Subject: Pneumatic swivel pick-and-place module, 300 a year

Hello,

Our group builds and runs its own assembly lines, and our own fitters repair them. We need a compact pneumatic swivel pick-and-place module. It picks a part with the tool pointing down and places it with the tool horizontal, 90 degrees away. We would take 300 a year. We want a mid-priced product; what hurts us is downtime, so wearing parts should be ones we can order anywhere.

Payload is 1.5 kg including gripper. The last 25 mm at each end must be straight, and the tool end must reach 150 mm from the swing axis. It must press with 50 N at 6 bar. There and back should take 2 s at most, repeating within 0.05 mm. We need to set the angle at least 8 degrees either way. It must also be able to wait up to 20 mm short of the place position until released.

Air is normally 6 bar but wanders between 4 and 8; we use M5 ports and 6 mm tube. End positions are read by our T-slot 8 cylinder switches. The halls are dry, and we run two shifts.

Mass: 5.5 kg without gripper. Fixed parts must fit a 240 mm square, 65 mm behind the mounting face and 150 mm in front. Nothing behind the swing axis may sweep beyond 240 mm from it.

Our frames take M5 screws with 9 mm centring sleeves. From the swing axis, forward/up in mm: 36/136.5, 36/102, 56/87.5, −136.5/−36, −102/−36 and −87.5/−56. The frame is open behind. Grippers bolt on with M4 screws in line at 20 mm spacing.

I assume you have the usual lathes, sheet-metal work, welding, milling and grinding, with suppliers for mouldings, castings, extrusions, hardening, coatings and catalogue components.

Regards,
Line engineering

The designer's answer:

**Straight, swing, straight**

The tool must come in straight for 25 mm, yet the two directions are 90° apart. A plain swinging arm is out: at 150 mm radius, the last 25 mm of arc turns the part by almost 10°. A cylinder on a rotary drive would do it, but retract, swing and extend, there and back, makes six moves in 2 s. That leaves 0.33 s each, valves and switches included, and one wrong signal swings the arm while it is still in the fixture.

I prefer one drive and a track that fixes the sequence. The arm is a rail that slides through a carriage, and the carriage swivels. A roller on the rail's tail follows a fixed cam: a straight, a 30 mm bend, an arc of 109 mm radius about the swivel, then the same in reverse. The roller sits 42 mm from the swivel at the end position and leaves the straight at 73 mm, which gives 31 mm of straight stroke. In the arc the tip has drawn back 67 mm, from 171 to 104 mm. A 1.5 kg mass at the tip then has 0.016 kg m² of inertia instead of 0.044.

The drive turns a forked lever that pushes a second roller on the same pin. The roller's distance from the drive axis changes, so a plain crank can't do it. With a separate roller in the fork, neither has to roll on two parts at once.

**Where the drive sits**

I choose a catalogue vane drive: 2.5 N m at 6 bar, 3.3 at 8 bar, 270° of travel. It stands 57 mm behind the mounting face. Its axis lies 37 mm from both straights. Push along the rail is torque × 37 / d², with d from drive axis to roller:

- End position, d = 37.3 mm: 66 N.
- Top of the straight, d = 51.7 mm: 35 N.

Lifting 1.5 kg plus an arm of about 0.6 kg needs 21 N, or 1.5 N m at the top of the straight. At 50 mm offset the end push would fall to 49 N, below the brief. At 30 mm the lift would need 1.9 N m. So 37 mm stays, and the lever turns 255°.

The lever is milled from 16MnCr5, hardened, with a ground 19.1 mm fork for the 19 mm roller. Over all angle settings the roller runs 33.6 to 70.7 mm out. At 3.3 N m, the force of 47 N at the far end bends a 4.45 × 6 mm tine to about 94 MPa.

**A track that can be set**

For the angle setting I split the cam in two. Each half turns 5° either way about the swivel, guided by two 10 mm pins in arc grooves, and M8 screws clamp it. The halves overlap in half-thickness fingers, so the roller always has a wall: 10.5° of overlap as set, 0.5° when both are turned fully apart. A flanged screw in the cam's edge, held by a slotted stud in the base, moves each half.

The cams are 22 mm plates of 16MnCr5, milled and case-hardened. Aluminium would save over a kilogram, but I don't trust it under a hardened roller for two shifts a day. In the track only the straights are ground, to 22.05 mm for the 22 mm roller. Bend and arc stay as hardened at 22.4 mm; the play allows for warp, and position doesn't matter there.

At 300 a year, I mill the base, brackets, crossbar and adapter from solid 6061. A casting would need the same seats and faces machined, plus a pattern. The exception is the switch holder: 600 pieces of 90 mm are 54 m of profile, and a T-slot is easier extruded than milled.

**Holding the tip still**

Even 0.05 mm of play at the roller, 42 mm from the swivel, is 0.2 mm at the tip. So a sprung ball in each stop bracket pushes the swivel to one side of the track. At the horizontal end the payload's weight pushes the same way. The brackets are dowelled to the cams, not the base, so stop and ball follow when the angle is set.

The swivel runs in two 17 × 30 × 7 angular contact bearings, back to back, with preload. A 10 mm boss on the base and 10 mm spacers put their load centres 28 mm apart. Each 50 N of side force on the pivot at the height of the rail face, 60 mm out, puts 50 × 78 / 28 = 139 N on the front one. A steel cover clamps the outer rings, so their hold doesn't depend on the press fit in aluminium.

The slide is a 15 mm miniature ball guide with a preloaded carriage. Its holes, 20 mm apart, take the gripper's M4 screws.

A crossbar on the tail carries M10 × 1 hydraulic absorbers whose bodies meet steel pins in the brackets. At 640°/s the arm arrives at about 0.5 m/s. With 2.1 kg and the drive still pushing, each absorber takes about 1 J, or 1.3 J at 8 bar. Screwing them in or out sets 20 to 35 mm of straight stroke.

**Waiting short of the end**

A 25 mm bore, 25 mm stroke cylinder pushes against a middle absorber. Its 265 N easily beats the arm's 66 N. Behind the tail there is no room: the tail already sweeps to 217 mm, and the barrel is 112 mm long. So it lies over the carriage on an adapter, its top 135 mm in front of the mounting face. Its two tubes need a loose loop near the swivel. The drive's tubes stand still. The cylinder's fittings are round, 12 mm across, and clear the upper switch holder by 2 mm as they swing over it. The drive's type has an oval release ring, 18 mm long, which could strike it.

**Assembly and service**

Front bearing, guide pins and studs go into the base, then the cams. The arm is built on the bench and its pivot pressed in as the roller enters the track. Spacers, rear bearing, cover and washer follow from behind, then the drive. The lever slides over its roller and is screwed to the hub. Adapter, brackets, wait cylinder and its fittings come last.

Absorbers, plungers and switches can be changed on the line. Rollers and swivel bearings are catalogue parts, but they are a bench job: the drive overlaps the bearing cover and must come off first.

**Against the brief**

- Payload 1.5 kg: met at 6 bar. At 4 bar the drive gives about 1.7 N m against 1.5, or 1.6 with the angle fully open, so it may not lift there; to be tested. If it fails, the drive must be a size larger, which adds to the mass below.
- Straight 25 mm: met, 31 mm as set.
- Reach 150 mm: met, 171 mm as set and 160 mm at the shortest stroke.
- Press 50 N: 66 N as set. With the angle fully open and 25 mm of stroke it is 55 N before friction and absorber spring; to be tested.
- Angle ±8°: met, ±10°.
- Wait 20 mm short: met by screwing the middle absorber forward, which takes the 6 mm as set up to 25 mm.
- 2 s cycle: to be tested. The lever needs 0.4 s each way at full speed.
- Repeat within 0.05 mm: to be tested. At the vertical end the lever pushes the roller against the ball with 12 N at 8 bar, or 26 N with the angle fully open and 25 mm of stroke; the plunger's spring force must be checked first.
- Mass 5.5 kg: missed. I estimate 6.2 kg, of which the steel cams are 1.85. The cam bodies must become aluminium, 1.2 kg lighter, with hardened steel strips lining the track; the strips and their fixings may weigh 0.4 kg at most, and cost extra fitting and grinding. That leaves 5.4 kg before the check valves, too near the limit for an estimate. Still to be checked: the weight, a strip's room in the 6 mm wall beside each straight, and the M8 heads' pressure on aluminium.
- Room: met. Fixed parts 215 mm square as set and 218 mm with the brackets turned fully outwards, 57 mm behind, 135 mm in front, sweep 217 mm as set. The drive's check valves aren't in these figures; their room behind the plate must still be checked.
- M5 mounting with 9 mm sleeve seats at your six positions, M4 tool holes 20 mm apart, M5 ports: met. 6 mm tube: met with plain fittings, and the drive's check valves must take it too. Switching: the magnets pass about 20 mm from the switches; to be tested. The wait cylinder takes no switch and runs on a time delay.
- Wearing parts to order anywhere: missed in part. Rollers, bearings, absorbers and plungers are catalogue items, but the cams, lever, roller pin, roller spacer and stop pins are our own, and the guide rail is drilled to order. For the buyer: as no catalogue part replaces these, would a spare set on your shelf, with drawings for any machine shop, and a spare module to swap in during bench jobs, do?
- Two shifts in dry halls: life isn't shown. Rollers, bearings, guide, absorbers and drive must be worked out for your strokes a year.
- Mid-range price: not costed. That must be done for 300 a year, with lined cams and check valves.

Weak spots to settle: the track is open and greased, and needs a hood or the line's guard; neither is in the model. Only 1.5 mm of wall stands beside each plunger's thread, and a locking patch alone holds the plunger's setting; the repeat test must show that both last. There is no brake, so when air is vented the arm can sink. I don't accept that, as it could trap a hand: both drive ports must get pilot-operated check valves with manual vents instead of plain fittings, and the line that extends the wait cylinder a third, or the air locked in the drive would throw a waiting arm forward. Still to be worked out: which valves fit the drive's M5 ports and 6 mm tube, and where each valve's pilot tube branches off the opposite line. Before anyone reaches in, the arm must be propped and the drive vented first. How slowly the arm then creeps, as air leaks past the vane, is to be tested. The lever hangs well forward of the drive's bearings, which the drive's supplier must confirm.

The model that follows has no check valve for the wait cylinder, and still shows plain fittings at the drive and solid steel cams. It isn't released until both are changed, the wait cylinder's line has its valve, the drive's supplier has confirmed the lever's overhang, the buyer has answered on spares, the track's hood or guard is settled, and the open sums and tests above have come out right.

design.py (build123d, millimetres) builds the pieces and their assembly, and ends with product, the parts list, where each made piece names the folder of its shop programs. Part 1 of 2:

FILE: design.py
"""Pneumatic swivel pick-and-place module, size 16, with wait position.

Pieces are drawn in the plate's frame: u along the rail, v up, w out of the plate's face; the swivel axis is u = v = 0.
Plates have X, Y, Z = u, v, w. Pieces that lie along the rail have X, Y, Z = v, w, u.
"""

from math import asin, atan2, cos, degrees, hypot, radians, sin, sqrt, tan

from build123d import *


BREAK, SMALL_BREAK = 0.5, 0.3
ROOT_R = 0.5  # inside corners of the hardened plates

# Base plate
PLATE, EDGE, PLATE_T = 215, 66, 20
PLATE_R = PLATE - EDGE
CORNER, HEEL, HEEL_R, PLATE_BREAK = 27, 45, 140, 0.8
MOUNTS = [(36, 136.5), (36, 102), (56, 87.5)]
MOUNT_D, MOUNT_SINK_D, MOUNT_SINK = 5.5, 18, 7  # for M5 socket screws
SLEEVE_D, SLEEVE_DEPTH = 9, 2.1  # seats for 9 H7 centring sleeves
HOOD_HOLE, HOOD_EDGE_HOLES, HOOD_THREAD, HOOD_SINK_D = (60, 117.5), (52, 102), 10, 7
POCKET_DEPTH, POCKET_RIM, POCKET_R, RIB = 16, 4, 5.5, 4  # pockets in the back
HUB_HOLE, SPIGOT_D, SPIGOT, SPIGOT_SEAT = 26, 50, 3, 3.3
BOSS_D, BOSS_H = 38, 10  # lengthens the swivel's bearing seat
SEAT_D, SEAT_LIP, SEAT_LIP_D = 29.99, 2, 26
RING_T, RING_GROOVE = 1.2, 1.3

# Cam plates
CAM_T, CAM_R, CAM_SHOULDER, CAM_BREAK = 22, 143, 18, 0.6
WING_U, WING_LOW, WING_HIGH, WING_ROOT, WING_FILLET = 44.5, 27.5, 88.5, 98.5, 10
TRACK_R, TRACK_BEND, TRACK_END, TRACK_W = 109, 30, 37, 22.4
STRAIGHT_W, STRAIGHT_RAMP = 22.05, 6  # the straights are ground to the roller
TIP_EASE, TIP_EASE_ANGLE = 0.3, 2  # each finger's flank falls away toward its tip, so that the roller meets a ramp
STRAIGHT_TOP = sqrt((TRACK_R - TRACK_BEND) ** 2 - TRACK_BEND**2)
BLEND = degrees(asin(TRACK_BEND / (TRACK_R - TRACK_BEND)))  # where the bend runs into the arc
ISLAND, WINDOW_R, WINDOW_AT = 17, 17, 58
LONG_SLOT_R, SHORT_SLOT_R, SLOT_W, RECESS_W = 132.5, 87.5, 8.4, 14
LONG_RECESS, SHORT_RECESS = 8, 10
SHORT_SLOT, SHORT_SCREW = (-22, -12), -17  # angles about the swivel axis, from the plate's own straight
UPPER_CAM = dict(root=26.5, tip=49, relief=(13, 0), slot=(-3, 22.5), screws=(4, 17))
LOWER_CAM = dict(root=30.5, tip=51.5, relief=(12.5, CAM_T), slot=(-0.5, 25), screws=(6, 19))
# Two pins in the base run in arc grooves in each cam's back, and keep it centred on the swivel axis as it is set
GUIDES = [(49, -38), (LONG_SLOT_R, 11.5)]  # radius and angle
GUIDE_D, GUIDE_L, GUIDE_PRESS_D, GUIDE_W, GUIDE_DEPTH, CAM_SETTING = 10, 24, 9.98, 10.1, 4.5, 5
CAM_POCKETS = [((20.5, 55), (20.5, 68), 11), ((-28, 79), (-23, 72), 13)]  # in the back: ends and width
CAM_POCKET_DEPTH = 18
ANGLE_V, ANGLE_W, ANGLE_HEAD_U, ANGLE_SCREW_L = 118, 11, 46.5, 50
ANGLE_THREAD, ANGLE_ROOM_L, ANGLE_ROOM_W = 16, 18, 10  # the thread runs out into a pocket in the back, which takes the screw's tip at every setting
STUD_U, STUD_D, STUD_H, STUD_SLOT, STUD_SLOT_DEPTH = 47.9, 16, 5.3, 3, 3.6
STUD_HOLE, STUD_SHANK, STUD_LENGTH = 8, 7.95, 10  # the stud turns with the screw as the cam is set

# Stop brackets and sensor rails
BRACKET_U, BRACKET_TOP, BRACKET_GAP = 62.5, 74.5, 0.5
BLOCK_U, BLOCK_W, FOOT_W, NOTCH_V, NOTCH_BEVEL = 37, 48.5, 52.5, 36, 4
LUG_U, LUG_V, LUG_NOSE_W, LUG_W, LUG_BEVEL_U = 22, 58, 67, 80, 38
BRACKET_SCREWS, BRACKET_DOWEL, BRACKET_SINK_D, BRACKET_SINK, BRACKET_THREAD = (39, 63), 51, 11, 6.5, 11
DOWEL_D, DOWEL_L, DOWEL_PRESS_D, DOWEL_SLIP_D, DOWEL_DEPTH = 5, 16, 4.98, 5.02, 9
STOP_D, STOP_H = 12.5, 2
STOP_SHANK, STOP_L, STOP_DEPTH = 6, 6, 6.6
PLUNGER_V, PLUNGER_W, PLUNGER_NOSE, PLUNGER_L, BALL_D, BALL_OUT = 43.5, 68, 30.7, 30, 7.1, 2.3
SENSOR_U, SENSOR_W, SENSOR_V, SENSOR_SCREW_V, SENSOR_THREAD = 47, 77.5, 41, 68, 10
SENSOR_WIDE, SENSOR_HIGH, SENSOR_L = 15, 12, 90
SENSOR_SHOULDER = SENSOR_U - SENSOR_WIDE / 2 - 0.2
SENSOR_FLOOR, SENSOR_WALL, SENSOR_LIP, SENSOR_SINK_D, SENSOR_PASSAGE_D = 3.2, 2, 1.2, 9, 9.5
# T-slot 8 for standard cylinder switches. It lies in the bottom of the channel, which by itself is too wide to clamp one
T_SLOT_W, T_SLOT_MOUTH, T_SLOT_H, T_SLOT_DEPTH = 6.5, 5.2, 3.3, 4.6

# Vane drive, a catalogue unit: spigot 50 f8, four M4 on a 60 circle, shaft 10 g7
DRIVE_AT = 37  # from both straights
DRIVE_D, DRIVE_JOINT, DRIVE_BACK, DRIVE_CIRCLE, DRIVE_BREAK = 70, -32, -74, 60, 1
SPIGOT_TOP = SPIGOT - PLATE_T
DRIVE_SINK_D, DRIVE_SINK, DRIVE_THREAD = 7.5, 4.5, 12
DRIVE_SCREWS = [(DRIVE_CIRCLE / 2 * cos(radians(a)), DRIVE_CIRCLE / 2 * sin(radians(a))) for a in (0, 90, 180, 270)]
PAD_U, PAD_HALF, PAD_BACK, PAD_R, PAD_BLEND = -37, 29.5, -61, 2, 8
PORT_V, PORT_W, PORT_THREAD, PORT_DEPTH = 22, -52, 6, 12  # M5 ports
SHAFT_D, SHAFT_END_D, SHAFT_END, SHAFT_HEAD_D, SHAFT_HEAD = 12, 10, 8, 16, 3
JOURNAL_FIT, END_FLOAT = 0.01, 0.3  # a journal over its bearing's bore; the gap between two faces that must not meet
SHAFT_THREAD, SOCKET_AF, SOCKET_DEPTH = 10, 5, 5  # manual override for a 5 mm hex key
HUB_KEY = (3, 10, -9.5, 1.8)  # DIN 6885 A: width, length, middle, depth in the shaft
FITTING_L, RELEASE_T = 27, 3

# Lever
HUB_D, HUB_NOSE_D, LEVER_BACK, LEVER_ARM_W, LEVER_FRONT = 22, 16, 33, 39, 43.5
LEVER_R, LEVER_L, LEVER_STEP, FORK_W, FORK_ROOT = 14, 75, 5.6, 19.1, 31  # from 80 to 100 degrees of swivel the roller runs 33.6 to 70.7 out in the fork
ROW_ANGLE, ROW_PITCH, ROW_SINK_D, ROW_SINK, HUB_THREAD = 120, 7.5, 8, 4.3, 8
TENON_W, TENON_PLAY, TENON_H, TENON_DEPTH = 6, 0.14, 2, 2.5  # the tenon clocks the lever and backs up the grip of its three screws
VANE_TO_LEVER = 225

# Swivel
JOURNAL_D, JOURNAL_SHOULDER_D, NECK_D = 17, 21, 25
PIVOT_D, PIVOT_LOW, PIVOT_HEAD_D, PIVOT_HEAD_LOW, PIVOT_TOP = 47, 28, 55, 39.5, 62
# Two 71903 of 25 degrees stand back to back with equal spacers between them: ball rows 17 apart, load centres 28. Clamping the inner rings closes their ground-in preload
PIVOT_BEARING, BEARING_GAP = (JOURNAL_D, 30, 7), 10
JOURNAL_TOP = BOSS_H - SEAT_LIP
JOURNAL_END = JOURNAL_TOP - 2 * PIVOT_BEARING[2] - BEARING_GAP
OUTER_SPACER, INNER_SPACER = (25.6, 29.9), (17.1, 25)  # bore and outside
WASHER_T, WASHER_SPIGOT_D, WASHER_SPIGOT, PIVOT_THREAD, HOLLOW_D, HOLLOW_END = 3.5, 11, 3, 10, 18, 18  # the washer turns below the mounting face
CLAMP_GAP = 0.8  # under washer and cover, so that both bear on the rings of the narrowest matched pair
PIVOT_END = COVER_FLOOR = JOURNAL_END + CLAMP_GAP
COVER_D, COVER_T, COVER_SEAT_D, COVER_CIRCLE, COVER_SINK_D, COVER_THREAD = 46, 3.5, 46.3, 37, 6.8, 7.5  # clamps the outer rings against the lip
COVER_SCREWS = [(COVER_CIRCLE / 2 * cos(radians(a)), COVER_CIRCLE / 2 * sin(radians(a))) for a in (0, 90, 180, 270)]
CARRIAGE_W, CARRIAGE_WIDE, CARRIAGE_L, CARRIAGE_H, CARRIAGE_SINK_D, CARRIAGE_SINK = 44, 32, 42, 12, 6, 3.5  # size 15 miniature guide
CARRIAGE_SCREWS = [(u, v) for u in (-10, 10) for v in (-12.5, 12.5)]
ADAPTER_SCREWS, ADAPTER_SINK_D, ADAPTER_SINK, ADAPTER_THREAD = [(u, v) for u in (-6.5, 6.5) for v in (-21, 21)], 8, 6, 10
ADAPTER_U, ADAPTER_HALF, CHANNEL_HALF, CHANNEL_W, CHANNEL_NOTCH = (-50.5, 11.5), 28.5, 11, 71, 4
TONGUE, TONGUE_WIDE, CHEEK_GAP = 2, 32, 32.1

# Rail and crossbar, at the horizontal end position
RAIL_WIDE, RAIL_H, RAIL_W, RAIL_TAIL, RAIL_TIP = 15, 10, 50, -110, 171
RAIL_PITCH, RAIL_END, RAIL_HOLE, RAIL_SINK_D, RAIL_SINK = 20, 18.5, 4.5, 7.5, 5.3  # tool holes for M4 socket screws
RAIL_FACE = RAIL_W + RAIL_H
RAIL_HOLES = [RAIL_TIP - RAIL_END - k * RAIL_PITCH for k in (0, 1, 2, 3, 5, 7, 11, 12)]
BAR_U, BAR_FRONT_U, BAR_W, BAR_FRONT_W, BAR_HALF, BAR_BEVEL, BAR_CORNER = -103, -80.5, 49, 70.5, 53.5, 11, 2.5
BAR_LUG_R, BAR_LUG_W, BAR_FILLET, TAIL_HALF, TAIL_U, BAR_THREAD = 14, 90, 13, 11, -60.5, 8.5
NOTCH_WIDE = RAIL_WIDE + 0.1
ABSORBER_V, ABSORBER_W, ABSORBER_L, ABSORBER_THREAD, ABSORBER_STROKE, NUT_T = 29, 58.5, 66.5, 43.5, 10, 4
ABSORBER_U, MIDDLE_ABSORBER_U = -BRACKET_TOP - STOP_H, -83
ROD_ROOM_L, ROD_ROOM_W, ROD_ROOM = 14, 11, 4  # lets the wait rod past the thread to the middle absorber, however the cylinder sits on its screws
MAGNET_V, MAGNET_W, MAGNET_VENT = 46.5, 63, 4.1
MAGNET_D, MAGNET_L, MAGNET_HOLE, MAGNET_DEPTH = 6, 15, 6.1, 15.5  # set in from the front; 4.5 mT at a switch 20 away
PIN_AT = 42  # from the swivel axis
PIN_D, POST_D, PIN_SPIGOT_D, PIN_SPIGOT, PIN_THREAD = 10, 16, 9, 3, 8
PIN_NOSE_D, PIN_STEP, PIN_END = 7, 20, 4.5  # the cam roller's seat
CAM_ROLLER, LEVER_ROLLER = (22, 10, 7.8), (19, 11.8, 30)  # diameter, width, w of the back
ROLLER_PLAY, CLIP_D, CLIP_OUTER_D, CLIP_T = 0.1, 6, 12, 0.7  # DIN 6799 groove
POST_LOW = LEVER_ROLLER[2] + LEVER_ROLLER[1] + ROLLER_PLAY
CLIP_W = CAM_ROLLER[2] - ROLLER_PLAY - CLIP_T

# Wait cylinder, a catalogue unit
WAIT_W, BARREL_HALF, BARREL_T, BARREL_U = 97.5, 28.5, 35, (-55, 57)
CAP_SEAT_D, CAP_GROOVE_D, RING_DEPTH, CAP_RING_BORE, CAP_RING_GAP = 29, 30.4, 2.5, 23.5, 6
SENSOR_GROOVE = [(25.5, 17.5), (25.2, 13.5), (25.8, 13), (24.3, 7.8), (13.5, 10.3), (15, 15), (16, 15.5), (16, 17.5)]
EAR_V, EAR_D, NOSE_HOLE_V, NOSE_THREAD = 16, 6, 24, 10
WAIT_PORTS, WAIT_SPOT_D, WAIT_SPOT = (-15.5, 32.5), 10, 1.5  # M5 ports
CROSS_U, CROSS_V, CROSS_SINK_D, CROSS_SINK, CROSS_THREAD = -41.5, 17, 11.5, 9.6, 14.5  # the seat lies below the groove's whole floor
CROSS_DRILL = 16  # the tap drill's depth in the adapter
CROSS_WASHER = (6.4, 11, 1.6)  # ISO 7092
FLANGE_HOLE_U, FLANGE_HOLE_W, FLANGE_HOLE_D, FLANGE_HOLE_DEPTH = -40.5, 12, 8, 5
ROD_D, ROD_TIP, ROD_END, WAIT_STROKE = 10, -64, 35, 25
CAP_NOSE_D, CAP_NOSE, WIPER_D, WIPER_T = 22.5, 2, 16, 4.5

LEVER_ANGLE = degrees(atan2(-DRIVE_AT, DRIVE_AT - PIN_AT))
LEVER_SWING = 270 - 2 * degrees(atan2(PIN_AT - DRIVE_AT, DRIVE_AT))
VANE_ANGLE = LEVER_ANGLE + VANE_TO_LEVER

PITCH = {3: 0.5, 4: 0.7, 5: 0.8, 6: 1, 8: 1.25, 10: 1, 12: 1.75}  # M10 is fine
CLEAR = {3: 3.4, 4: 4.5, 5: 5.5, 6: 6.6}
RUN_OUT = 2.5  # pitches of tap drill under a blind thread
LOW = (Align.CENTER, Align.CENTER, Align.MIN)
HIGH = (Align.CENTER, Align.CENTER, Align.MAX)


def polar(r, angle):
    """A point at an angle from +v toward -u."""
    return (-r * sin(radians(angle)), r * cos(radians(angle)))


def opposite(point):
    """The same place at the other end position."""
    return (-point[1], -point[0])


def both(points):
    return [*points, *map(opposite, points)]


def mouth(at, out):
    """The place of a hole or screw in a face that looks along out."""
    return Plane(origin=at, z_dir=out).location


def half_section(points):
    """The sketch of a turned piece, from (radius, z) points."""
    with BuildSketch(Plane.XZ, mode=Mode.PRIVATE) as sketch:
        with BuildLine():
            Polyline(*points, close=True)
        make_face()
    return sketch.sketch


def sleeve(bore, d, z0, z1, edge=0.0):
    """The section of a ring whose outer edges are broken."""
    outer = [(d / 2 - edge, z0), (d / 2, z0 + edge), (d / 2, z1 - edge), (d / 2 - edge, z1)] if edge else [(d / 2, z0), (d / 2, z1)]
    return half_section([(bore / 2, z0), *outer, (bore / 2, z1)])


def rim_points(d, lead):
    """The top of a hole's section, with its lead-in."""
    return [(d / 2 + lead, 0), (d / 2, -lead)] if lead else [(d / 2, 0)]


def drilled(d, depth, lead=0.0, point=True):
    """A hole down from z = 0 that ends in the drill's point."""
    with BuildPart(mode=Mode.PRIVATE) as hole:
        revolve(half_section([(0, 0), *rim_points(d, lead), (d / 2, -depth), (0, -depth - point * d / 2 * tan(radians(20)))]), Axis.Z)
    return hole.part


def tapped(d, depth, through=0.0, lead=0.0):
    """A thread down from z = 0, with the tap drill's run-out."""
    core, end = d - PITCH[d], through or depth + RUN_OUT * PITCH[d]
    with BuildPart(mode=Mode.PRIVATE) as hole:
        revolve(half_section([(0, 0), *rim_points(d, lead), (d / 2, -depth), (core / 2, -depth), (core / 2, -end), (0, -end - core / 2 * tan(radians(20)))]), Axis.Z)
    return hole.part


def sunk(d, sink_d, sink, depth, lead=0.0):
    """A counterbored hole down from z = 0."""
    with BuildPart(mode=Mode.PRIVATE) as hole:
        revolve(half_section([(0, 0), *rim_points(sink_d, lead), (sink_d / 2, -sink), (d / 2, -sink), (d / 2, -depth), (0, -depth)]), Axis.Z)
    return hole.part


def hollow(sketch, floor, top):
    """A pocket that rises from its floor to top, with a radius round the floor."""
    with BuildPart(mode=Mode.PRIVATE) as pocket:
        extrude(Pos(0, 0, floor) * sketch, top - floor, dir=(0, 0, 1))
        fillet(rim(pocket, floor), ROOT_R)
    return pocket.part


def cut(hole, places):
    """Takes a hole out of the piece under construction at each place."""
    with Locations(*places):
        add(hole, mode=Mode.SUBTRACT)


def rim(part, z):
    """The outer edges of the flat faces at height z."""
    return [e for f in part.faces().filter_by(Plane.XY).filter_by_position(Axis.Z, z - 0.01, z + 0.01) for e in f.outer_wire().edges()]


def nearest(shapes, *points):
    return [shapes.sort_by_distance(p)[0] for p in points]


# ---------------------------------------------------------------- base and cams

def cam_screws(cam):
    return [*(polar(LONG_SLOT_R, a) for a in cam["screws"]), polar(SHORT_SLOT_R, SHORT_SCREW)]


CAM_SCREWS = [*cam_screws(UPPER_CAM), *map(opposite, cam_screws(LOWER_CAM))]
GUIDE_PINS = both([polar(*guide) for guide in GUIDES])
DRIVE = (-DRIVE_AT, DRIVE_AT)
DRIVE_HOLES = [(DRIVE[0] + u, DRIVE[1] + v) for u, v in DRIVE_SCREWS]
HOOD_MOUTHS = [m for v in HOOD_EDGE_HOLES for m in (((EDGE, v, -PLATE_T / 2), (1, 0, 0)), ((-v, -EDGE, -PLATE_T / 2), (0, -1, 0)))]


def base_outline():
    side = [(0, PLATE_R), (EDGE - CORNER, PLATE_R), (EDGE, PLATE_R - CORNER), (EDGE, HEEL)]
    with BuildSketch(mode=Mode.PRIVATE) as sketch:
        with BuildLine():
            Polyline(*side)
            RadiusArc(side[-1], opposite(side[-1]), HEEL_R)
            Polyline(*map(opposite, side))
            RadiusArc(opposite(side[0]), side[0], PLATE_R)
        make_face()
    return sketch.sketch


def base_pockets():
    """Pockets in the back, between the rim, three ribs and the bosses."""
    with BuildSketch(mode=Mode.PRIVATE) as room:
        add(offset(base_outline(), -POCKET_RIM - POCKET_R, mode=Mode.PRIVATE))
        for places, r in (([DRIVE], DRIVE_D / 2), ([(0, 0)], COVER_SEAT_D / 2 + POCKET_RIM), (CAM_SCREWS, 8), (GUIDE_PINS, 9), (both(MOUNTS), 12), (both([(STUD_U, ANGLE_V)]), 22), (both([(EDGE - 6, HOOD_EDGE_HOLES[0])]), 10)):
            with Locations(*places):
                Circle(r + POCKET_R, mode=Mode.SUBTRACT)
        for angle in (0, 90, 135):
            Rectangle(2 * PLATE, RIB + 2 * POCKET_R, rotation=angle, mode=Mode.SUBTRACT)
    with BuildSketch(mode=Mode.PRIVATE) as sketch:
        for face in room.faces():
            if face.area > 100:
                add(offset(face, POCKET_R, mode=Mode.PRIVATE))
    return sketch.sketch


def make_base_plate():
    seat, recess = SEAT_D / 2, COVER_SEAT_D / 2
    with BuildPart() as plate:
        extrude(base_outline(), -PLATE_T)
        chamfer(rim(plate, 0) + rim(plate, -PLATE_T), PLATE_BREAK)
        revolve(half_section([(0, 0), (BOSS_D / 2, 0), (BOSS_D / 2, BOSS_H - BREAK), (BOSS_D / 2 - BREAK, BOSS_H), (0, BOSS_H)]), Axis.Z)
        extrude(Pos(0, 0, -PLATE_T) * base_pockets(), POCKET_DEPTH, dir=(0, 0, 1), mode=Mode.SUBTRACT)
        cut(sunk(MOUNT_D, MOUNT_SINK_D, MOUNT_SINK, PLATE_T, SMALL_BREAK), both(MOUNTS))
        cut(drilled(SLEEVE_D, SLEEVE_DEPTH, point=False), [mouth((*p, -PLATE_T), (0, 0, -1)) for p in both(MOUNTS)])
        cut(drilled(8, PLATE_T, BREAK), CAM_SCREWS + both([HOOD_HOLE]))
        cut(drilled(GUIDE_PRESS_D, PLATE_T, BREAK), GUIDE_PINS)
        cut(drilled(STUD_HOLE, PLATE_T), both([(STUD_U, ANGLE_V)]))
        cut(tapped(5, HOOD_THREAD, lead=(HOOD_SINK_D - 5) / 2), [mouth(*m) for m in HOOD_MOUTHS])
        cut(sunk(HUB_HOLE, SPIGOT_D, SPIGOT_SEAT, PLATE_T), [mouth((*DRIVE, -PLATE_T), (0, 0, -1))])
        cut(tapped(4, DRIVE_THREAD, PLATE_T), [mouth((*p, -PLATE_T), (0, 0, -1)) for p in DRIVE_HOLES])
        revolve(half_section([(0, BOSS_H), (SEAT_LIP_D / 2, BOSS_H), (SEAT_LIP_D / 2, JOURNAL_TOP), (seat, JOURNAL_TOP), (seat, COVER_FLOOR + BREAK), (seat + BREAK, COVER_FLOOR),
                              (recess, COVER_FLOOR), (recess, BREAK - PLATE_T), (recess + BREAK, -PLATE_T), (0, -PLATE_T)]), Axis.Z, mode=Mode.SUBTRACT)
        cut(tapped(3, COVER_THREAD), [mouth((*p, COVER_FLOOR), (0, 0, -1)) for p in COVER_SCREWS])
    return plate.part


def arc_slot(r, angles, width):
    with BuildSketch(mode=Mode.PRIVATE) as sketch:
        SlotArc(CenterArc((0, 0), r, 90 + angles[0], angles[1] - angles[0], mode=Mode.PRIVATE), width)
    return sketch.sketch


def cam_outline(tip, straight=STRAIGHT_W):
    """One straight, one bend and the arc as far as the fingers' tip."""
    half, flank = TRACK_W / 2, straight / 2
    window = degrees(asin((ISLAND + WINDOW_R) / WINDOW_AT))
    window_v, inner = polar(WINDOW_AT, window)[1], WINDOW_AT + WINDOW_R
    neck = (sqrt(ISLAND**2 - (TRACK_END - WING_LOW) ** 2), WING_LOW)
    with BuildSketch(mode=Mode.PRIVATE) as sketch:
        with BuildLine():
            Polyline((0, CAM_R), (CAM_SHOULDER, CAM_R), (CAM_SHOULDER, WING_ROOT), (WING_U, WING_HIGH), (WING_U, WING_LOW), neck)
            ThreePointArc(neck, (0, TRACK_END - ISLAND), (-ISLAND, TRACK_END))
            Line((-ISLAND, TRACK_END), (-ISLAND, window_v))
            RadiusArc((-ISLAND, window_v), polar(inner, window), -WINDOW_R)
            RadiusArc(polar(inner, window), polar(inner, tip), -inner)
            Line(polar(inner, tip), polar(TRACK_R - half - TIP_EASE, tip))
            for side, ground, ease in ((-half, -flank, -TIP_EASE), (half, flank, TIP_EASE)):
                Line(polar(TRACK_R + side + ease, tip), polar(TRACK_R + side, tip - TIP_EASE_ANGLE))
                RadiusArc(polar(TRACK_R + side, tip - TIP_EASE_ANGLE), polar(TRACK_R + side, BLEND), TRACK_R + side)
                RadiusArc(polar(TRACK_R + side, BLEND), (side, STRAIGHT_TOP), TRACK_BEND + side)
                Polyline((side, STRAIGHT_TOP), (ground, STRAIGHT_TOP - STRAIGHT_RAMP), (ground, TRACK_END))
            ThreePointArc((-flank, TRACK_END), (0, TRACK_END - flank), (flank, TRACK_END))
            Line(polar(TRACK_R + half + TIP_EASE, tip), polar(CAM_R, tip))
            RadiusArc(polar(CAM_R, tip), (0, CAM_R), CAM_R)
        make_face()
        fillet(nearest(sketch.vertices(), (CAM_SHOULDER, WING_ROOT), neck), WING_FILLET)
    return sketch.sketch


def cam_relief(cam):
    """The wedge in which half the thickness gives way to the other plate's fingers."""
    with BuildSketch(mode=Mode.PRIVATE) as sketch:
        Polygon(polar(WINDOW_AT, cam["root"] + 5), polar(WINDOW_AT + 12, cam["root"]), polar(CAM_R + 20, cam["root"]), polar(CAM_R + 20, cam["tip"] + 5), polar(WINDOW_AT, cam["tip"] + 5), align=None)
    return sketch.sketch


def cam_pockets():
    with BuildSketch(mode=Mode.PRIVATE) as sketch:
        for a, b, width in CAM_POCKETS:
            SlotCenterPoint(((a[0] + b[0]) / 2, (a[1] + b[1]) / 2), b, width)
        with Locations((CAM_SHOULDER - ANGLE_THREAD - ANGLE_ROOM_L / 2, ANGLE_V)):
            SlotOverall(ANGLE_ROOM_L, ANGLE_ROOM_W)
    return sketch.sketch


def guide_grooves():
    with BuildSketch(mode=Mode.PRIVATE) as sketch:
        for r, angle in GUIDES:
            add(arc_slot(r, (angle - CAM_SETTING, angle + CAM_SETTING), GUIDE_W))
    return sketch.sketch


def cam_plate(cam):
    with BuildPart() as plate:
        extrude(cam_outline(cam["tip"]), CAM_T, dir=(0, 0, 1))
        chamfer(rim(plate, CAM_T), CAM_BREAK)
        add(hollow(cam_relief(cam), *cam["relief"]), mode=Mode.SUBTRACT)
        for r, angles, recess in ((LONG_SLOT_R, cam["slot"], LONG_RECESS), (SHORT_SLOT_R, SHORT_SLOT, SHORT_RECESS)):
            extrude(arc_slot(r, angles, SLOT_W), CAM_T, dir=(0, 0, 1), mode=Mode.SUBTRACT)
            add(hollow(arc_slot(r, angles, RECESS_W), CAM_T - recess, CAM_T), mode=Mode.SUBTRACT)
        chamfer([e for wire in plate.faces().sort_by(Axis.Z)[-1].inner_wires() for e in wire.edges()], SMALL_BREAK)
        add(hollow(cam_pockets(), CAM_POCKET_DEPTH, 0), mode=Mode.SUBTRACT)
        add(hollow(guide_grooves(), GUIDE_DEPTH, 0), mode=Mode.SUBTRACT)
        cut(drilled(8, ANGLE_THREAD + ANGLE_ROOM_W / 2, point=False), [mouth((CAM_SHOULDER, ANGLE_V, ANGLE_W), (1, 0, 0))])
        cut(tapped(6, BRACKET_THREAD), [mouth((WING_U, v, CAM_T / 2), (1, 0, 0)) for v in BRACKET_SCREWS])
        cut(drilled(DOWEL_PRESS_D, DOWEL_DEPTH), [mouth((WING_U, BRACKET_DOWEL, CAM_T / 2), (1, 0, 0))])
    return plate.part


DIAGONAL = Plane(origin=(0, 0, 0), z_dir=(1, 1, 0))


def make_upper_cam():
    return cam_plate(UPPER_CAM)


def make_lower_cam():
    lower = cam_plate(LOWER_CAM)
    with BuildPart() as plate:
        mirror(lower, DIAGONAL)
    return plate.part


STUD_PROFILE = [(0, -STUD_LENGTH), (STUD_SHANK / 2 - BREAK, -STUD_LENGTH), (STUD_SHANK / 2, 1 - STUD_LENGTH), (STUD_SHANK / 2, 0),
                (STUD_D / 2, 0), (STUD_D / 2, STUD_H - BREAK), (STUD_D / 2 - BREAK, STUD_H), (0, STUD_H)]


def make_slotted_stud():
    with BuildPart() as stud:
        revolve(half_section(STUD_PROFILE), Axis.Z)
        with Locations((0, 0, STUD_H)):
            Box(STUD_SLOT, 2 * STUD_D, STUD_SLOT_DEPTH, align=HIGH, mode=Mode.SUBTRACT)
    return stud.part


# ---------------------------------------------------------------- stops

def make_upper_bracket():
    with BuildPart() as bracket:
        with BuildSketch(Plane.YZ.offset(WING_U)):
            Polygon((WING_LOW, BRACKET_GAP), (BRACKET_TOP, BRACKET_GAP), (BRACKET_TOP, BLOCK_W), (WING_LOW, BLOCK_W), align=None)
        extrude(amount=BRACKET_U - WING_U)
        with BuildSketch(Plane.YZ.offset(BLOCK_U)):
            Polygon((WING_LOW, BLOCK_W), (BRACKET_TOP, BLOCK_W), (BRACKET_TOP, SENSOR_W), (NOTCH_V + NOTCH_BEVEL, SENSOR_W), (NOTCH_V, SENSOR_W - NOTCH_BEVEL),
                    (NOTCH_V, FOOT_W), (WING_LOW, FOOT_W), align=None)
        extrude(amount=BRACKET_U - BLOCK_U)
        with BuildSketch(Plane.XZ.offset(-BRACKET_TOP)):
            Polygon((LUG_U, BLOCK_W), (SENSOR_SHOULDER, BLOCK_W), (SENSOR_SHOULDER, LUG_W), (LUG_BEVEL_U, LUG_W), (LUG_U, LUG_NOSE_W), align=None)
        extrude(amount=BRACKET_TOP - LUG_V)
        cut(sunk(CLEAR[6], BRACKET_SINK_D, BRACKET_SINK, BRACKET_U - WING_U), [mouth((BRACKET_U, v, CAM_T / 2), (1, 0, 0)) for v in BRACKET_SCREWS])
        cut(drilled(DOWEL_SLIP_D, DOWEL_DEPTH), [mouth((WING_U, BRACKET_DOWEL, CAM_T / 2), (-1, 0, 0))])
        cut(drilled(12, BRACKET_U - BLOCK_U), [mouth((BRACKET_U, PLUNGER_V, PLUNGER_W), (1, 0, 0))])
        cut(drilled(STOP_SHANK, STOP_DEPTH, BREAK), [mouth((ABSORBER_V, BRACKET_TOP, ABSORBER_W), (0, 1, 0))])
        cut(tapped(4, SENSOR_THREAD), [(SENSOR_U, SENSOR_SCREW_V, SENSOR_W)])
    return bracket.part


def make_lower_bracket():
    upper = make_upper_bracket()
    with BuildPart() as bracket:
        mirror(upper, DIAGONAL)
    return bracket.part


STOP_PROFILE = [(0, -STOP_L), (STOP_SHANK / 2 - 0.3, -STOP_L), (STOP_SHANK / 2 + 0.015, 0.8 - STOP_L), (STOP_SHANK / 2 + 0.015, 0),
                (STOP_D / 2, 0), (STOP_D / 2, STOP_H - 0.3), (STOP_D / 2 - 0.3, STOP_H), (0, STOP_H)]


def make_stop_pin():
    with BuildPart() as pin:
        revolve(half_section(STOP_PROFILE), Axis.Z)
    return pin.part


def sensor_section():
    half, lip, shelf, ledge = SENSOR_WIDE / 2, SENSOR_HIGH - SENSOR_WALL, SENSOR_FLOOR + T_SLOT_DEPTH, SENSOR_FLOOR + T_SLOT_H
    side = [(half, 0), (half, SENSOR_HIGH), (half - SENSOR_WALL - SENSOR_LIP, SENSOR_HIGH), (half - SENSOR_WALL - SENSOR_LIP, lip), (half - SENSOR_WALL, lip), (half - SENSOR_WALL, shelf),
            (T_SLOT_MOUTH / 2, shelf), (T_SLOT_MOUTH / 2, ledge), (T_SLOT_W / 2, ledge), (T_SLOT_W / 2, SENSOR_FLOOR)]
    with BuildSketch(mode=Mode.PRIVATE) as sketch:
        Polygon(*side, *[(-x, y) for x, y in reversed(side)], align=None)
        fillet([v for v in sketch.vertices() if abs(v.X) > T_SLOT_W / 2 + 0.01], 0.5)
        fillet([v for v in sketch.vertices() if abs(v.X) < T_SLOT_W / 2 + 0.01], 0.25)
    return sketch.sketch


def make_sensor_rail():
    with BuildPart() as rail:
        extrude(sensor_section(), SENSOR_L, dir=(0, 0, 1))
        with Locations(mouth((0, SENSOR_FLOOR, SENSOR_SCREW_V - SENSOR_V), (0, 1, 0))):
            CounterSinkHole(CLEAR[4] / 2, SENSOR_SINK_D / 2, SENSOR_FLOOR, 90)
        cut(drilled(SENSOR_PASSAGE_D, SENSOR_HIGH - SENSOR_FLOOR), [mouth((0, SENSOR_HIGH, SENSOR_SCREW_V - SENSOR_V), (0, 1, 0))])
    return rail.part


# ---------------------------------------------------------------- lever

ROW = [(k * ROW_PITCH * cos(radians(ROW_ANGLE)), k * ROW_PITCH * sin(radians(ROW_ANGLE))) for k in (-1, 0, 1)]
HUB_SCREWS = [polar(k * ROW_PITCH, ROW_ANGLE - VANE_TO_LEVER - 90) for k in (-1, 1)]
HUB_BACK = SPIGOT_TOP + END_FLOAT
HUB_KEYWAY, HUB_KEYWAY_TO, CHIP_ROOM_D, CHIP_ROOM = 13, SHAFT_END_D / 2 + 1.4, 13.4, 3


def hub_profile():
    """The bore's floor seats on the shaft's end, so the shaft screw doesn't load the bearings."""
    r, bore, top, room = HUB_D / 2, SHAFT_END_D / 2, LEVER_BACK + TENON_H, HUB_BACK + HUB_KEYWAY
    return [(bore + BREAK, HUB_BACK), (HUB_NOSE_D / 2, HUB_BACK), (HUB_NOSE_D / 2, HUB_BACK + 1), (r - BREAK, HUB_BACK + 1), (r, HUB_BACK + 1 + BREAK), (r, top),
            (CLEAR[4] / 2, top), (CLEAR[4] / 2, SHAFT_END), (bore, SHAFT_END), (bore, room + CHIP_ROOM), (CHIP_ROOM_D / 2, room + CHIP_ROOM), (CHIP_ROOM_D / 2, room),
            (bore, room), (bore, HUB_BACK + BREAK)]


def hub_tenon():
    with BuildSketch(mode=Mode.PRIVATE) as sketch:
        Rectangle(2 * HUB_D, TENON_W - TENON_PLAY, -VANE_TO_LEVER)
    return sketch.sketch


def make_lever_hub():
    with BuildPart() as hub:
        revolve(half_section(hub_profile()), Axis.Z)
        with BuildSketch(Plane.XY.offset(LEVER_BACK)):
            Circle(HUB_D)
            add(hub_tenon(), mode=Mode.SUBTRACT)
        extrude(amount=TENON_H, mode=Mode.SUBTRACT)
        with BuildSketch(Plane.XY.offset(HUB_BACK)):
            Rectangle(HUB_KEYWAY_TO, HUB_KEY[0], align=(Align.MIN, Align.CENTER))
        extrude(amount=HUB_KEYWAY, mode=Mode.SUBTRACT)
        cut(tapped(4, HUB_THREAD), [(*p, LEVER_BACK) for p in HUB_SCREWS])
    return hub.part


def lever_outline(fork):
    with BuildSketch(mode=Mode.PRIVATE) as sketch:
        Circle(LEVER_R)
        Rectangle(LEVER_L, 2 * LEVER_R, align=(Align.MIN, Align.CENTER))
        SlotCenterPoint((LEVER_L, 0), (FORK_ROOT, 0), fork, mode=Mode.SUBTRACT)
        fillet(sketch.vertices().group_by(Axis.X)[-1], 2)
    return sketch.sketch


def lever_groove():
    """Takes the hub's tenon, which slides in from the fork."""
    with BuildSketch(mode=Mode.PRIVATE) as sketch:
        with Locations((-HUB_D / 2 - 0.8, 0)):
            RectangleRounded(FORK_ROOT + HUB_D / 2, TENON_W, 2.2, align=(Align.MIN, Align.CENTER))
    return sketch.sketch


def lever_step():
    with BuildSketch(Plane.XY.rotated((0, 0, ROW_ANGLE - 90)), mode=Mode.PRIVATE) as sketch:
        with Locations((LEVER_STEP, 0)):
            Rectangle(2 * LEVER_L, 2 * LEVER_L, align=(Align.MIN, Align.CENTER))
    return sketch.sketch


def make_lever():
    with BuildPart() as lever:
        extrude(Pos(0, 0, LEVER_BACK) * lever_outline(FORK_W), LEVER_FRONT - LEVER_BACK, dir=(0, 0, 1))
        chamfer(rim(lever, LEVER_FRONT), BREAK)
        add(hollow(lever_step(), LEVER_ARM_W, LEVER_FRONT), mode=Mode.SUBTRACT)
        add(hollow(lever_groove(), LEVER_BACK + TENON_DEPTH, LEVER_BACK), mode=Mode.SUBTRACT)
        cut(sunk(CLEAR[4], ROW_SINK_D, ROW_SINK, LEVER_FRONT - LEVER_BACK), [(*p, LEVER_FRONT) for p in ROW])
    return lever.part


# ---------------------------------------------------------------- swivel

def pivot_profile():
    journal, end = (JOURNAL_D + JOURNAL_FIT) / 2, PIVOT_END
    return [(0, end), (journal - SMALL_BREAK, end), (journal, end + BREAK), (journal, JOURNAL_TOP), (JOURNAL_SHOULDER_D / 2, JOURNAL_TOP), (JOURNAL_SHOULDER_D / 2, BOSS_H + 1), (NECK_D / 2, BOSS_H + 3),
            (NECK_D / 2, PIVOT_LOW), (PIVOT_D / 2 - BREAK, PIVOT_LOW), (PIVOT_D / 2, PIVOT_LOW + BREAK), (PIVOT_D / 2, PIVOT_HEAD_LOW), (PIVOT_HEAD_D / 2 - BREAK, PIVOT_HEAD_LOW), (PIVOT_HEAD_D / 2, PIVOT_HEAD_LOW + BREAK),
            (PIVOT_HEAD_D / 2, PIVOT_TOP), (0, PIVOT_TOP)]


def make_pivot():
    with BuildPart() as pivot:
        revolve(half_section(pivot_profile()), Axis.Z)
        with Locations((0, 0, CARRIAGE_W)):
            Box(2 * PIVOT_HEAD_D, CHEEK_GAP, PIVOT_TOP - CARRIAGE_W, align=LOW, mode=Mode.SUBTRACT)
        cut(sunk(CLEAR[3], CARRIAGE_SINK_D, CARRIAGE_SINK, CARRIAGE_W - PIVOT_LOW), [mouth((*p, PIVOT_LOW), (0, 0, -1)) for p in CARRIAGE_SCREWS])
        cut(drilled(HOLLOW_D, PIVOT_TOP - HOLLOW_END), [(0, 0, PIVOT_TOP)])
        cut(tapped(4, ADAPTER_THREAD), [(*p, PIVOT_TOP) for p in ADAPTER_SCREWS])
        cut(drilled(WASHER_SPIGOT_D, WASHER_SPIGOT, point=False), [mouth((0, 0, PIVOT_END), (0, 0, -1))])
        cut(tapped(5, PIVOT_THREAD), [mouth((0, 0, PIVOT_END + WASHER_SPIGOT), (0, 0, -1))])
    return pivot.part


WASHER_R, WASHER_SPIGOT_R, WASHER_SINK_D = JOURNAL_SHOULDER_D / 2, WASHER_SPIGOT_D / 2 - 0.1, 2.24 * 5
WASHER_PROFILE = [(CLEAR[5] / 2, -WASHER_SPIGOT), (WASHER_SPIGOT_R - BREAK, -WASHER_SPIGOT), (WASHER_SPIGOT_R, BREAK - WASHER_SPIGOT), (WASHER_SPIGOT_R, 0), (WASHER_R, 0),
                  (WASHER_R, WASHER_T - BREAK), (WASHER_R - BREAK, WASHER_T), (WASHER_SINK_D / 2, WASHER_T), (CLEAR[5] / 2, WASHER_T - (WASHER_SINK_D - CLEAR[5]) / 2)]


def make_pivot_washer():
    """Countersunk for an ISO 10642 M5 head."""
    with BuildPart() as washer:
        revolve(half_section(WASHER_PROFILE), Axis.Z)
    return washer.part


def make_bearing_cover():
    """Countersunk for four ISO 10642 M3 heads."""
    with BuildPart() as cover:
        revolve(sleeve(SEAT_LIP_D, COVER_D, 0, COVER_T, BREAK), Axis.Z)
        with Locations(*[(*p, COVER_T) for p in COVER_SCREWS]):
            CounterSinkHole(CLEAR[3] / 2, COVER_SINK_D / 2, COVER_T, 90)
    return cover.part


def spacer_profile(bore, d, face_d):
    """The faces, out to face_d, bear on one ring of each bearing."""
    side = [(bore / 2, SMALL_BREAK), (bore / 2 + SMALL_BREAK, 0), (face_d / 2, 0), (d / 2, (d - face_d) / 2)]
    return [*side, *[(r, BEARING_GAP - z) for r, z in reversed(side)]]


INNER_SPACER_PROFILE = spacer_profile(*INNER_SPACER, JOURNAL_SHOULDER_D)
OUTER_SPACER_PROFILE = spacer_profile(*OUTER_SPACER, OUTER_SPACER[1] - 2 * SMALL_BREAK)


def make_inner_spacer():
    with BuildPart() as spacer:
        revolve(half_section(INNER_SPACER_PROFILE), Axis.Z)
    return spacer.part


def make_outer_spacer():
    with BuildPart() as spacer:
        revolve(half_section(OUTER_SPACER_PROFILE), Axis.Z)
    return spacer.part


ADAPTER_TOP = WAIT_W - BARREL_T / 2


def adapter_notch():
    with BuildSketch(mode=Mode.PRIVATE) as sketch:
        with Locations((ADAPTER_U[0], 0)):
            RectangleRounded(2 * CHANNEL_NOTCH, 2 * CHANNEL_HALF, 3.5)
    return sketch.sketch


def make_wait_adapter():
    with BuildPart() as adapter:
        for half, low in ((ADAPTER_HALF, PIVOT_TOP), (TONGUE_WIDE / 2, PIVOT_TOP - TONGUE)):
            with Locations((sum(ADAPTER_U) / 2, 0, low)):
                Box(ADAPTER_U[1] - ADAPTER_U[0], 2 * half, ADAPTER_TOP - low, align=LOW)
        with Locations((sum(ADAPTER_U) / 2, 0, CHANNEL_W)):
            Box(PLATE, 2 * CHANNEL_HALF, ADAPTER_TOP, align=HIGH, mode=Mode.SUBTRACT)
        extrude(Pos(0, 0, CHANNEL_W) * adapter_notch(), ADAPTER_TOP - CHANNEL_W, dir=(0, 0, 1), mode=Mode.SUBTRACT)
        cut(sunk(CLEAR[4], ADAPTER_SINK_D, ADAPTER_SINK, ADAPTER_TOP - PIVOT_TOP), [(*p, ADAPTER_TOP) for p in ADAPTER_SCREWS])
        for s in (1, -1):
            cut(tapped(6, CROSS_THREAD, CROSS_DRILL), [(CROSS_U, s * CROSS_V, ADAPTER_TOP)])
            cut(drilled(STOP_SHANK, STOP_DEPTH, BREAK), [mouth((-PLUNGER_V, s * ADAPTER_HALF, PLUNGER_W), (0, s, 0))])
    return adapter.part


# ---------------------------------------------------------------- arm

ABSORBERS = [(ABSORBER_V, ABSORBER_W), (-ABSORBER_V, ABSORBER_W), (0, WAIT_W)]
MAGNETS = [(MAGNET_V, MAGNET_W), (-MAGNET_V, MAGNET_W)]


def crossbar_outline():
    side = [(BAR_HALF - BAR_BEVEL, BAR_W), (BAR_HALF, BAR_W + BAR_BEVEL), (BAR_HALF, BAR_FRONT_W), (BAR_LUG_R, BAR_FRONT_W), (BAR_LUG_R, BAR_LUG_W)]
    other = [(-v, w) for v, w in side]
    with BuildSketch(mode=Mode.PRIVATE) as sketch:
        with BuildLine():
            Polyline(*reversed(other), *side)
            ThreePointArc(side[-1], (0, BAR_LUG_W + BAR_LUG_R), other[-1])
        make_face()
        fillet(nearest(sketch.vertices(), side[3], other[3]), BAR_FILLET)
        fillet(nearest(sketch.vertices(), side[2], other[2]), BAR_CORNER)
    return sketch.sketch


def rod_room():
    with BuildSketch(mode=Mode.PRIVATE) as sketch:
        with Locations((0, WAIT_W)):
            SlotOverall(ROD_ROOM_L, ROD_ROOM_W)
    return sketch.sketch


def make_crossbar():
    with BuildPart() as bar:
        extrude(Pos(0, 0, BAR_U) * crossbar_outline(), BAR_FRONT_U - BAR_U, dir=(0, 0, 1))
        chamfer(rim(bar, BAR_U), BREAK)
        with Locations((0, (BAR_W + BAR_FRONT_W) / 2, BAR_FRONT_U)):
            Box(2 * TAIL_HALF, BAR_FRONT_W - BAR_W, TAIL_U - BAR_FRONT_U, align=LOW)
        with Locations((0, RAIL_FACE, BAR_U)):
            Box(NOTCH_WIDE, RAIL_FACE, TAIL_U - BAR_U, align=(Align.CENTER, Align.MAX, Align.MIN), mode=Mode.SUBTRACT)
        cut(drilled(10, BAR_FRONT_U - BAR_U, point=False), [mouth((*p, BAR_U), (0, 0, -1)) for p in ABSORBERS])
        extrude(Pos(0, 0, BAR_FRONT_U) * rod_room(), ROD_ROOM, dir=(0, 0, -1), mode=Mode.SUBTRACT)
        cut(drilled(MAGNET_VENT, BAR_FRONT_U - BAR_U, BREAK, point=False), [mouth((*p, BAR_U), (0, 0, -1)) for p in MAGNETS])
        cut(drilled(MAGNET_HOLE, MAGNET_DEPTH, BREAK, point=False), [(*p, BAR_FRONT_U) for p in MAGNETS])
        cut(drilled(4, BAR_FRONT_W - RAIL_FACE), [mouth((0, RAIL_FACE, RAIL_HOLES[-2]), (0, -1, 0))])
        cut(tapped(4, BAR_THREAD), [mouth((0, RAIL_FACE, RAIL_HOLES[-1]), (0, -1, 0))])
    return bar.part


def roller_pin_profile():
    nose, r, post, spigot, top = PIN_NOSE_D / 2 - 0.005, PIN_D / 2 - 0.005, POST_D / 2, PIN_SPIGOT_D / 2 - 0.015, RAIL_W + PIN_SPIGOT - 0.3
    return [(0, PIN_END), (nose - BREAK, PIN_END), (nose, PIN_END + BREAK), (nose, CLIP_W - 0.05), (CLIP_D / 2, CLIP_W - 0.05), (CLIP_D / 2, CLIP_W + CLIP_T), (nose, CLIP_W + CLIP_T),
            (nose, PIN_STEP), (r - BREAK, PIN_STEP), (r, PIN_STEP + BREAK), (r, POST_LOW), (post, POST_LOW), (post, RAIL_W), (spigot, RAIL_W), (spigot, top - 0.3), (spigot - 0.3, top), (0, top)]


def make_roller_pin():
    with BuildPart() as pin:
        revolve(half_section(roller_pin_profile()), Axis.Z)
        cut(tapped(6, PIN_THREAD), [(0, 0, roller_pin_profile()[-1][1])])
    return pin.part


SPACER_LOW, SPACER_TOP, SPACER_NOSE_D = CAM_ROLLER[2] + CAM_ROLLER[1], LEVER_ROLLER[2] - ROLLER_PLAY, 11
SPACER_BORE, SPACER_LIP_D, SPACER_FLOOR = PIN_D + 0.1, PIN_NOSE_D + 0.3, PIN_STEP - END_FLOAT
SPACER_PROFILE = [(SPACER_LIP_D / 2, SPACER_LOW), (SPACER_NOSE_D / 2, SPACER_LOW), (POST_D / 2, SPACER_LOW + (POST_D - SPACER_NOSE_D) / 2), (POST_D / 2, SPACER_TOP - SMALL_BREAK),
                  (POST_D / 2 - SMALL_BREAK, SPACER_TOP), (SPACER_BORE / 2 + SMALL_BREAK, SPACER_TOP), (SPACER_BORE / 2, SPACER_TOP - SMALL_BREAK), (SPACER_BORE / 2, SPACER_FLOOR), (SPACER_LIP_D / 2, SPACER_FLOOR)]


def make_roller_spacer():
    """Its nose holds the cam roller's inner ring against the clip; its top and the pin's post guide the lever roller."""
    with BuildPart() as spacer:
        revolve(half_section(SPACER_PROFILE), Axis.Z)
    return spacer.part


# ---------------------------------------------------------------- bought parts

HEX_KEY = {3: 2.5, 4: 3, 5: 4, 6: 5, 8: 6}


def socket(af, z, depth):
    """Cuts a hexagon socket down from z into the piece under construction."""
    with BuildPart(mode=Mode.PRIVATE) as key:
        with BuildSketch():
            RegularPolygon(af / 2, 6, major_radius=False)
        extrude(amount=-depth)
    cut(key.part, [(0, 0, z)])


def shank(d, length):
    return [(0, -length), (0.4 * d, -length), (d / 2, 0.1 * d - length)]


def make_cap_screw(d, length):
    head = {3: 5.5, 4: 7, 6: 10, 8: 13}[d] / 2
    with BuildPart() as screw:
        revolve(half_section([*shank(d, length), (d / 2, 0), (head, 0), (head, 0.9 * d), (head - 0.1 * d, d), (0, d)]), Axis.Z)
        socket(HEX_KEY[d], d, 0.55 * d)
    return screw.part


def make_countersunk_screw(d, length):
    with BuildPart() as screw:
        revolve(half_section([*shank(d, length), (d / 2, -0.62 * d), (1.12 * d, 0), (0, 0)]), Axis.Z)
        socket({3: 2, 4: 2.5, 5: 3}[d], 0, 0.45 * d)
    return screw.part

def make_flanged_screw(d, length):
    """ISO 7380-2."""
    flange, thick, dome, high, key = {6: (13.6, 1.2, 10, 3.3, 4), 8: (17.8, 1.5, 13.2, 4.4, 5)}[d]
    with BuildPart() as screw:
        with BuildSketch(Plane.XZ):
            with BuildLine():
                Polyline((0.4 * d, high), (0, high), *shank(d, length), (d / 2, 0), (flange / 2, 0), (flange / 2, thick), (dome / 2, thick))
                RadiusArc((dome / 2, thick), (0.4 * d, high), -d)
            make_face()
        revolve(axis=Axis.Z)
        socket(key, high, 0.35 * d)
    return screw.part


def make_ring(bore, d, length, edge=0.0):
    with BuildPart() as ring:
        revolve(sleeve(bore, d, 0, length, edge), Axis.Z)
    return ring.part


def make_bearing_ring(sizes, outer):
    bore, d, width = sizes
    middle = bore + 0.32 * (d - bore)
    return make_ring(middle + 0.5, d, width, 0.3) if outer else make_ring(bore, middle, width)


def make_ball(d):
    with BuildPart() as ball:
        Sphere(d / 2)
    return ball.part


def make_key(key):
    with BuildPart() as feather:
        with BuildSketch(Plane.YZ):
            SlotOverall(key[1], key[0], rotation=90)
        extrude(amount=key[0])
    return feather.part


def make_retaining_ring(d, bore, gap, ear=False):
    with BuildPart() as ring:
        with BuildSketch():
            Circle(d / 2)
            if ear:
                with Locations((EAR_V, 0)):
                    Circle(EAR_D / 2 - 0.2)
                    Circle(1, mode=Mode.SUBTRACT)
            Circle(bore / 2, mode=Mode.SUBTRACT)
            Rectangle(d, gap, align=(Align.MAX, Align.CENTER), mode=Mode.SUBTRACT)
        extrude(amount=RING_T)
    return ring.part


def make_e_clip():
    with BuildPart() as clip:
        with BuildSketch():
            Circle(CLIP_OUTER_D / 2)
            Circle(CLIP_D / 2, mode=Mode.SUBTRACT)
            Rectangle(CLIP_OUTER_D, 0.8 * CLIP_D, align=(Align.MAX, Align.CENTER), mode=Mode.SUBTRACT)
        extrude(amount=CLIP_T)
    return clip.part


def make_drive_body():
    spigot, outer = SPIGOT_D / 2 - 0.025, DRIVE_D / 2
    with BuildPart() as body:
        with BuildSketch(Plane.XY.offset(DRIVE_JOINT)):
            Circle(outer)
        extrude(amount=DRIVE_BACK - DRIVE_JOINT)
        chamfer(rim(body, DRIVE_BACK), DRIVE_BREAK)
        with BuildSketch(Plane.XY.offset(DRIVE_JOINT)) as pad:
            Rectangle(-PAD_U, 2 * PAD_HALF, align=(Align.MAX, Align.CENTER))
            fillet(pad.vertices().group_by(Axis.X)[0], PAD_R)
            Circle(outer)
            fillet([v for v in pad.vertices() if abs(abs(v.Y) - PAD_HALF) < 0.01 and v.X > PAD_U + 2 * PAD_R], PAD_BLEND)
        extrude(amount=PAD_BACK - DRIVE_JOINT)
        revolve(half_section([(0, SPIGOT_TOP), (spigot - BREAK, SPIGOT_TOP), (spigot, SPIGOT_TOP - BREAK), (spigot, -PLATE_T), (outer - BREAK, -PLATE_T), (outer, -PLATE_T - BREAK),
                              (outer, DRIVE_JOINT + BREAK), (outer - BREAK, DRIVE_JOINT), (0, DRIVE_JOINT)]), Axis.Z)
        cut(drilled(SHAFT_D + 0.04, SPIGOT_TOP - DRIVE_BACK), [(0, 0, SPIGOT_TOP)])
        with BuildSketch(Plane.XY.offset(DRIVE_BACK)):
            with PolarLocations(DRIVE_CIRCLE / 2 + DRIVE_SINK_D / 2, 4):
                SlotCenterToCenter(DRIVE_SINK_D, DRIVE_SINK_D)
        extrude(amount=DRIVE_SINK, mode=Mode.SUBTRACT)
        cut(drilled(CLEAR[4], -PLATE_T - DRIVE_BACK), [(*p, -PLATE_T) for p in DRIVE_SCREWS])
        cut(tapped(5, PORT_THREAD, PORT_DEPTH), [mouth((PAD_U, s * PORT_V, PORT_W), (-1, 0, 0)) for s in (1, -1)])
    return body.part


def make_drive_shaft():
    r, end, head, shoulder = SHAFT_D / 2, SHAFT_END_D / 2 - 0.015, SHAFT_HEAD_D / 2, SPIGOT_TOP - END_FLOAT
    width, length, w, depth = HUB_KEY
    back = DRIVE_BACK - SHAFT_HEAD
    with BuildPart() as shaft:
        revolve(half_section([(0, back), (head - BREAK, back), (head, back + BREAK), (head, DRIVE_BACK - END_FLOAT), (r, DRIVE_BACK - END_FLOAT), (r, shoulder), (end, shoulder),
                              (end, SHAFT_END - 1), (end - 1, SHAFT_END), (0, SHAFT_END)]), Axis.Z)
        with BuildSketch(Plane.YZ.offset(SHAFT_END_D / 2 - depth)):
            with Locations((0, w)):
                SlotOverall(length, width, rotation=90)
        extrude(amount=width, mode=Mode.SUBTRACT)
        cut(tapped(4, SHAFT_THREAD), [(0, 0, SHAFT_END)])
        socket(SOCKET_AF, back + SOCKET_DEPTH, SOCKET_DEPTH)
    return shaft.part


NOSE_U = BARREL_U[0] + RING_DEPTH - CAP_NOSE


def make_barrel():
    """With both its caps, which stand behind the retaining rings."""
    with BuildPart() as recess:
        revolve(half_section([(0, 0), (CAP_SEAT_D / 2, 0), (CAP_SEAT_D / 2, RING_GROOVE - RING_DEPTH), (CAP_GROOVE_D / 2, RING_GROOVE - RING_DEPTH), (CAP_GROOVE_D / 2, -RING_DEPTH), (0, -RING_DEPTH)]), Axis.Z)
    with BuildPart() as barrel:
        with BuildSketch(Plane.XY.offset(BARREL_U[0])) as section:
            Rectangle(2 * BARREL_HALF, BARREL_T)
            for sv in (1, -1):
                for sw in (1, -1):
                    Polygon(*[(sv * v, sw * w) for v, w in SENSOR_GROOVE[:: sv * sw]], align=None, mode=Mode.SUBTRACT)
            fillet(section.vertices(), 0.4)
        extrude(amount=BARREL_U[1] - BARREL_U[0])
        for u, way in zip(BARREL_U, (-1, 1)):
            cut(recess.part, [mouth((0, 0, u), (0, 0, way))])
            cut(drilled(EAR_D, RING_DEPTH, point=False), [mouth((EAR_V, 0, u), (0, 0, way))])
        revolve(sleeve(0, CAP_NOSE_D, NOSE_U, NOSE_U + 2 * CAP_NOSE, BREAK), Axis.Z)
        cut(sunk(ROD_D + 0.04, WIPER_D, WIPER_T, ROD_END - NOSE_U), [mouth((0, 0, NOSE_U), (0, 0, -1))])
        for u in WAIT_PORTS:
            cut(drilled(WAIT_SPOT_D, WAIT_SPOT, SMALL_BREAK, point=False), [mouth((BARREL_HALF, 0, u), (1, 0, 0))])
            cut(tapped(5, PORT_THREAD, lead=BREAK), [mouth((BARREL_HALF - WAIT_SPOT, 0, u), (1, 0, 0))])
        for s in (1, -1):
            cut(tapped(6, NOSE_THREAD, lead=BREAK), [mouth((s * NOSE_HOLE_V, 0, BARREL_U[0]), (0, 0, -1))])
            cut(sunk(CLEAR[6], CROSS_SINK_D, CROSS_SINK, BARREL_T, SMALL_BREAK), [mouth((s * CROSS_V, BARREL_T / 2, CROSS_U), (0, 1, 0))])
            cut(drilled(FLANGE_HOLE_D, FLANGE_HOLE_DEPTH, SMALL_BREAK, point=False), [mouth((s * BARREL_HALF, w, FLANGE_HOLE_U), (s, 0, 0)) for w in (FLANGE_HOLE_W, -FLANGE_HOLE_W)])
    return barrel.part


def rail_section(play=0.0):
    half = RAIL_WIDE / 2 + play
    side = [(half - 0.5, RAIL_W - play), (half, RAIL_W + 0.5), (half, RAIL_W + 1.4 + play), (half - 1.2, RAIL_W + 2.4 + play), (half - 1.2, RAIL_W + 3.6 - play), (half, RAIL_W + 4.6 - play),
            (half, RAIL_FACE - 0.7), (half - 0.7, RAIL_FACE)]
    with BuildSketch(mode=Mode.PRIVATE) as sketch:
        Polygon(*side, *[(-v, w) for v, w in reversed(side)], align=None)
    return sketch.sketch


def make_guide_rail():
    with BuildPart() as rail:
        extrude(Pos(0, 0, RAIL_TAIL) * rail_section(), RAIL_TIP - RAIL_TAIL, dir=(0, 0, 1))
        cut(sunk(RAIL_HOLE, RAIL_SINK_D, RAIL_SINK, RAIL_H), [mouth((0, RAIL_W, u), (0, -1, 0)) for u in RAIL_HOLES])
        cut(sunk(CLEAR[6], PIN_SPIGOT_D, PIN_SPIGOT, RAIL_H), [mouth((0, RAIL_W, -PIN_AT), (0, -1, 0))])
    return rail.part


def make_carriage():
    with BuildPart() as carriage:
        for inset, length in ((0, CARRIAGE_L - 15), (0.4, CARRIAGE_L)):
            with Locations((0, CARRIAGE_W + CARRIAGE_H / 2, 0)):
                Box(CARRIAGE_WIDE - 2 * inset, CARRIAGE_H - 2 * inset, length)
        extrude(rail_section(0.04), CARRIAGE_L, both=True, mode=Mode.SUBTRACT)
        cut(drilled(3, 4.5, point=False), [mouth((v, CARRIAGE_W, u), (0, -1, 0)) for u, v in CARRIAGE_SCREWS])
    return carriage.part


def make_absorber_body():
    back = -ABSORBER_L
    with BuildPart() as body:
        revolve(half_section([(0, -30), (1.55, -30), (1.55, -5.2), (3.6, -5.2), (3.6, 0), (4.4, 0), (5, -0.6), (5, 0.5 - ABSORBER_THREAD), (4.55, -ABSORBER_THREAD), (4.55, back + 0.4), (4.2, back),
                              (3.7, back), (3.7, back + 0.6), (3.3, back + 0.6), (3.3, back), (0, back)]), Axis.Z)
        socket(3, back + 3, 3)
    return body.part


def make_absorber_plunger():
    with BuildPart() as plunger:
        revolve(half_section([(0, -30), (1.5, -30), (1.5, -5), (3.5, -5), (3.5, -0.6), (2.9, 0), (0, 0)]), Axis.Z)
    return plunger.part


def make_lock_nut():
    with BuildPart() as nut:
        with BuildSketch():
            RegularPolygon(6.5, 6, major_radius=False)
        extrude(amount=NUT_T)
        revolve(half_section([(5, 0), (6.4, 0), (7.6, 0.7), (7.6, NUT_T - 0.7), (6.4, NUT_T), (5, NUT_T)]), Axis.Z, mode=Mode.INTERSECT)
    return nut.part
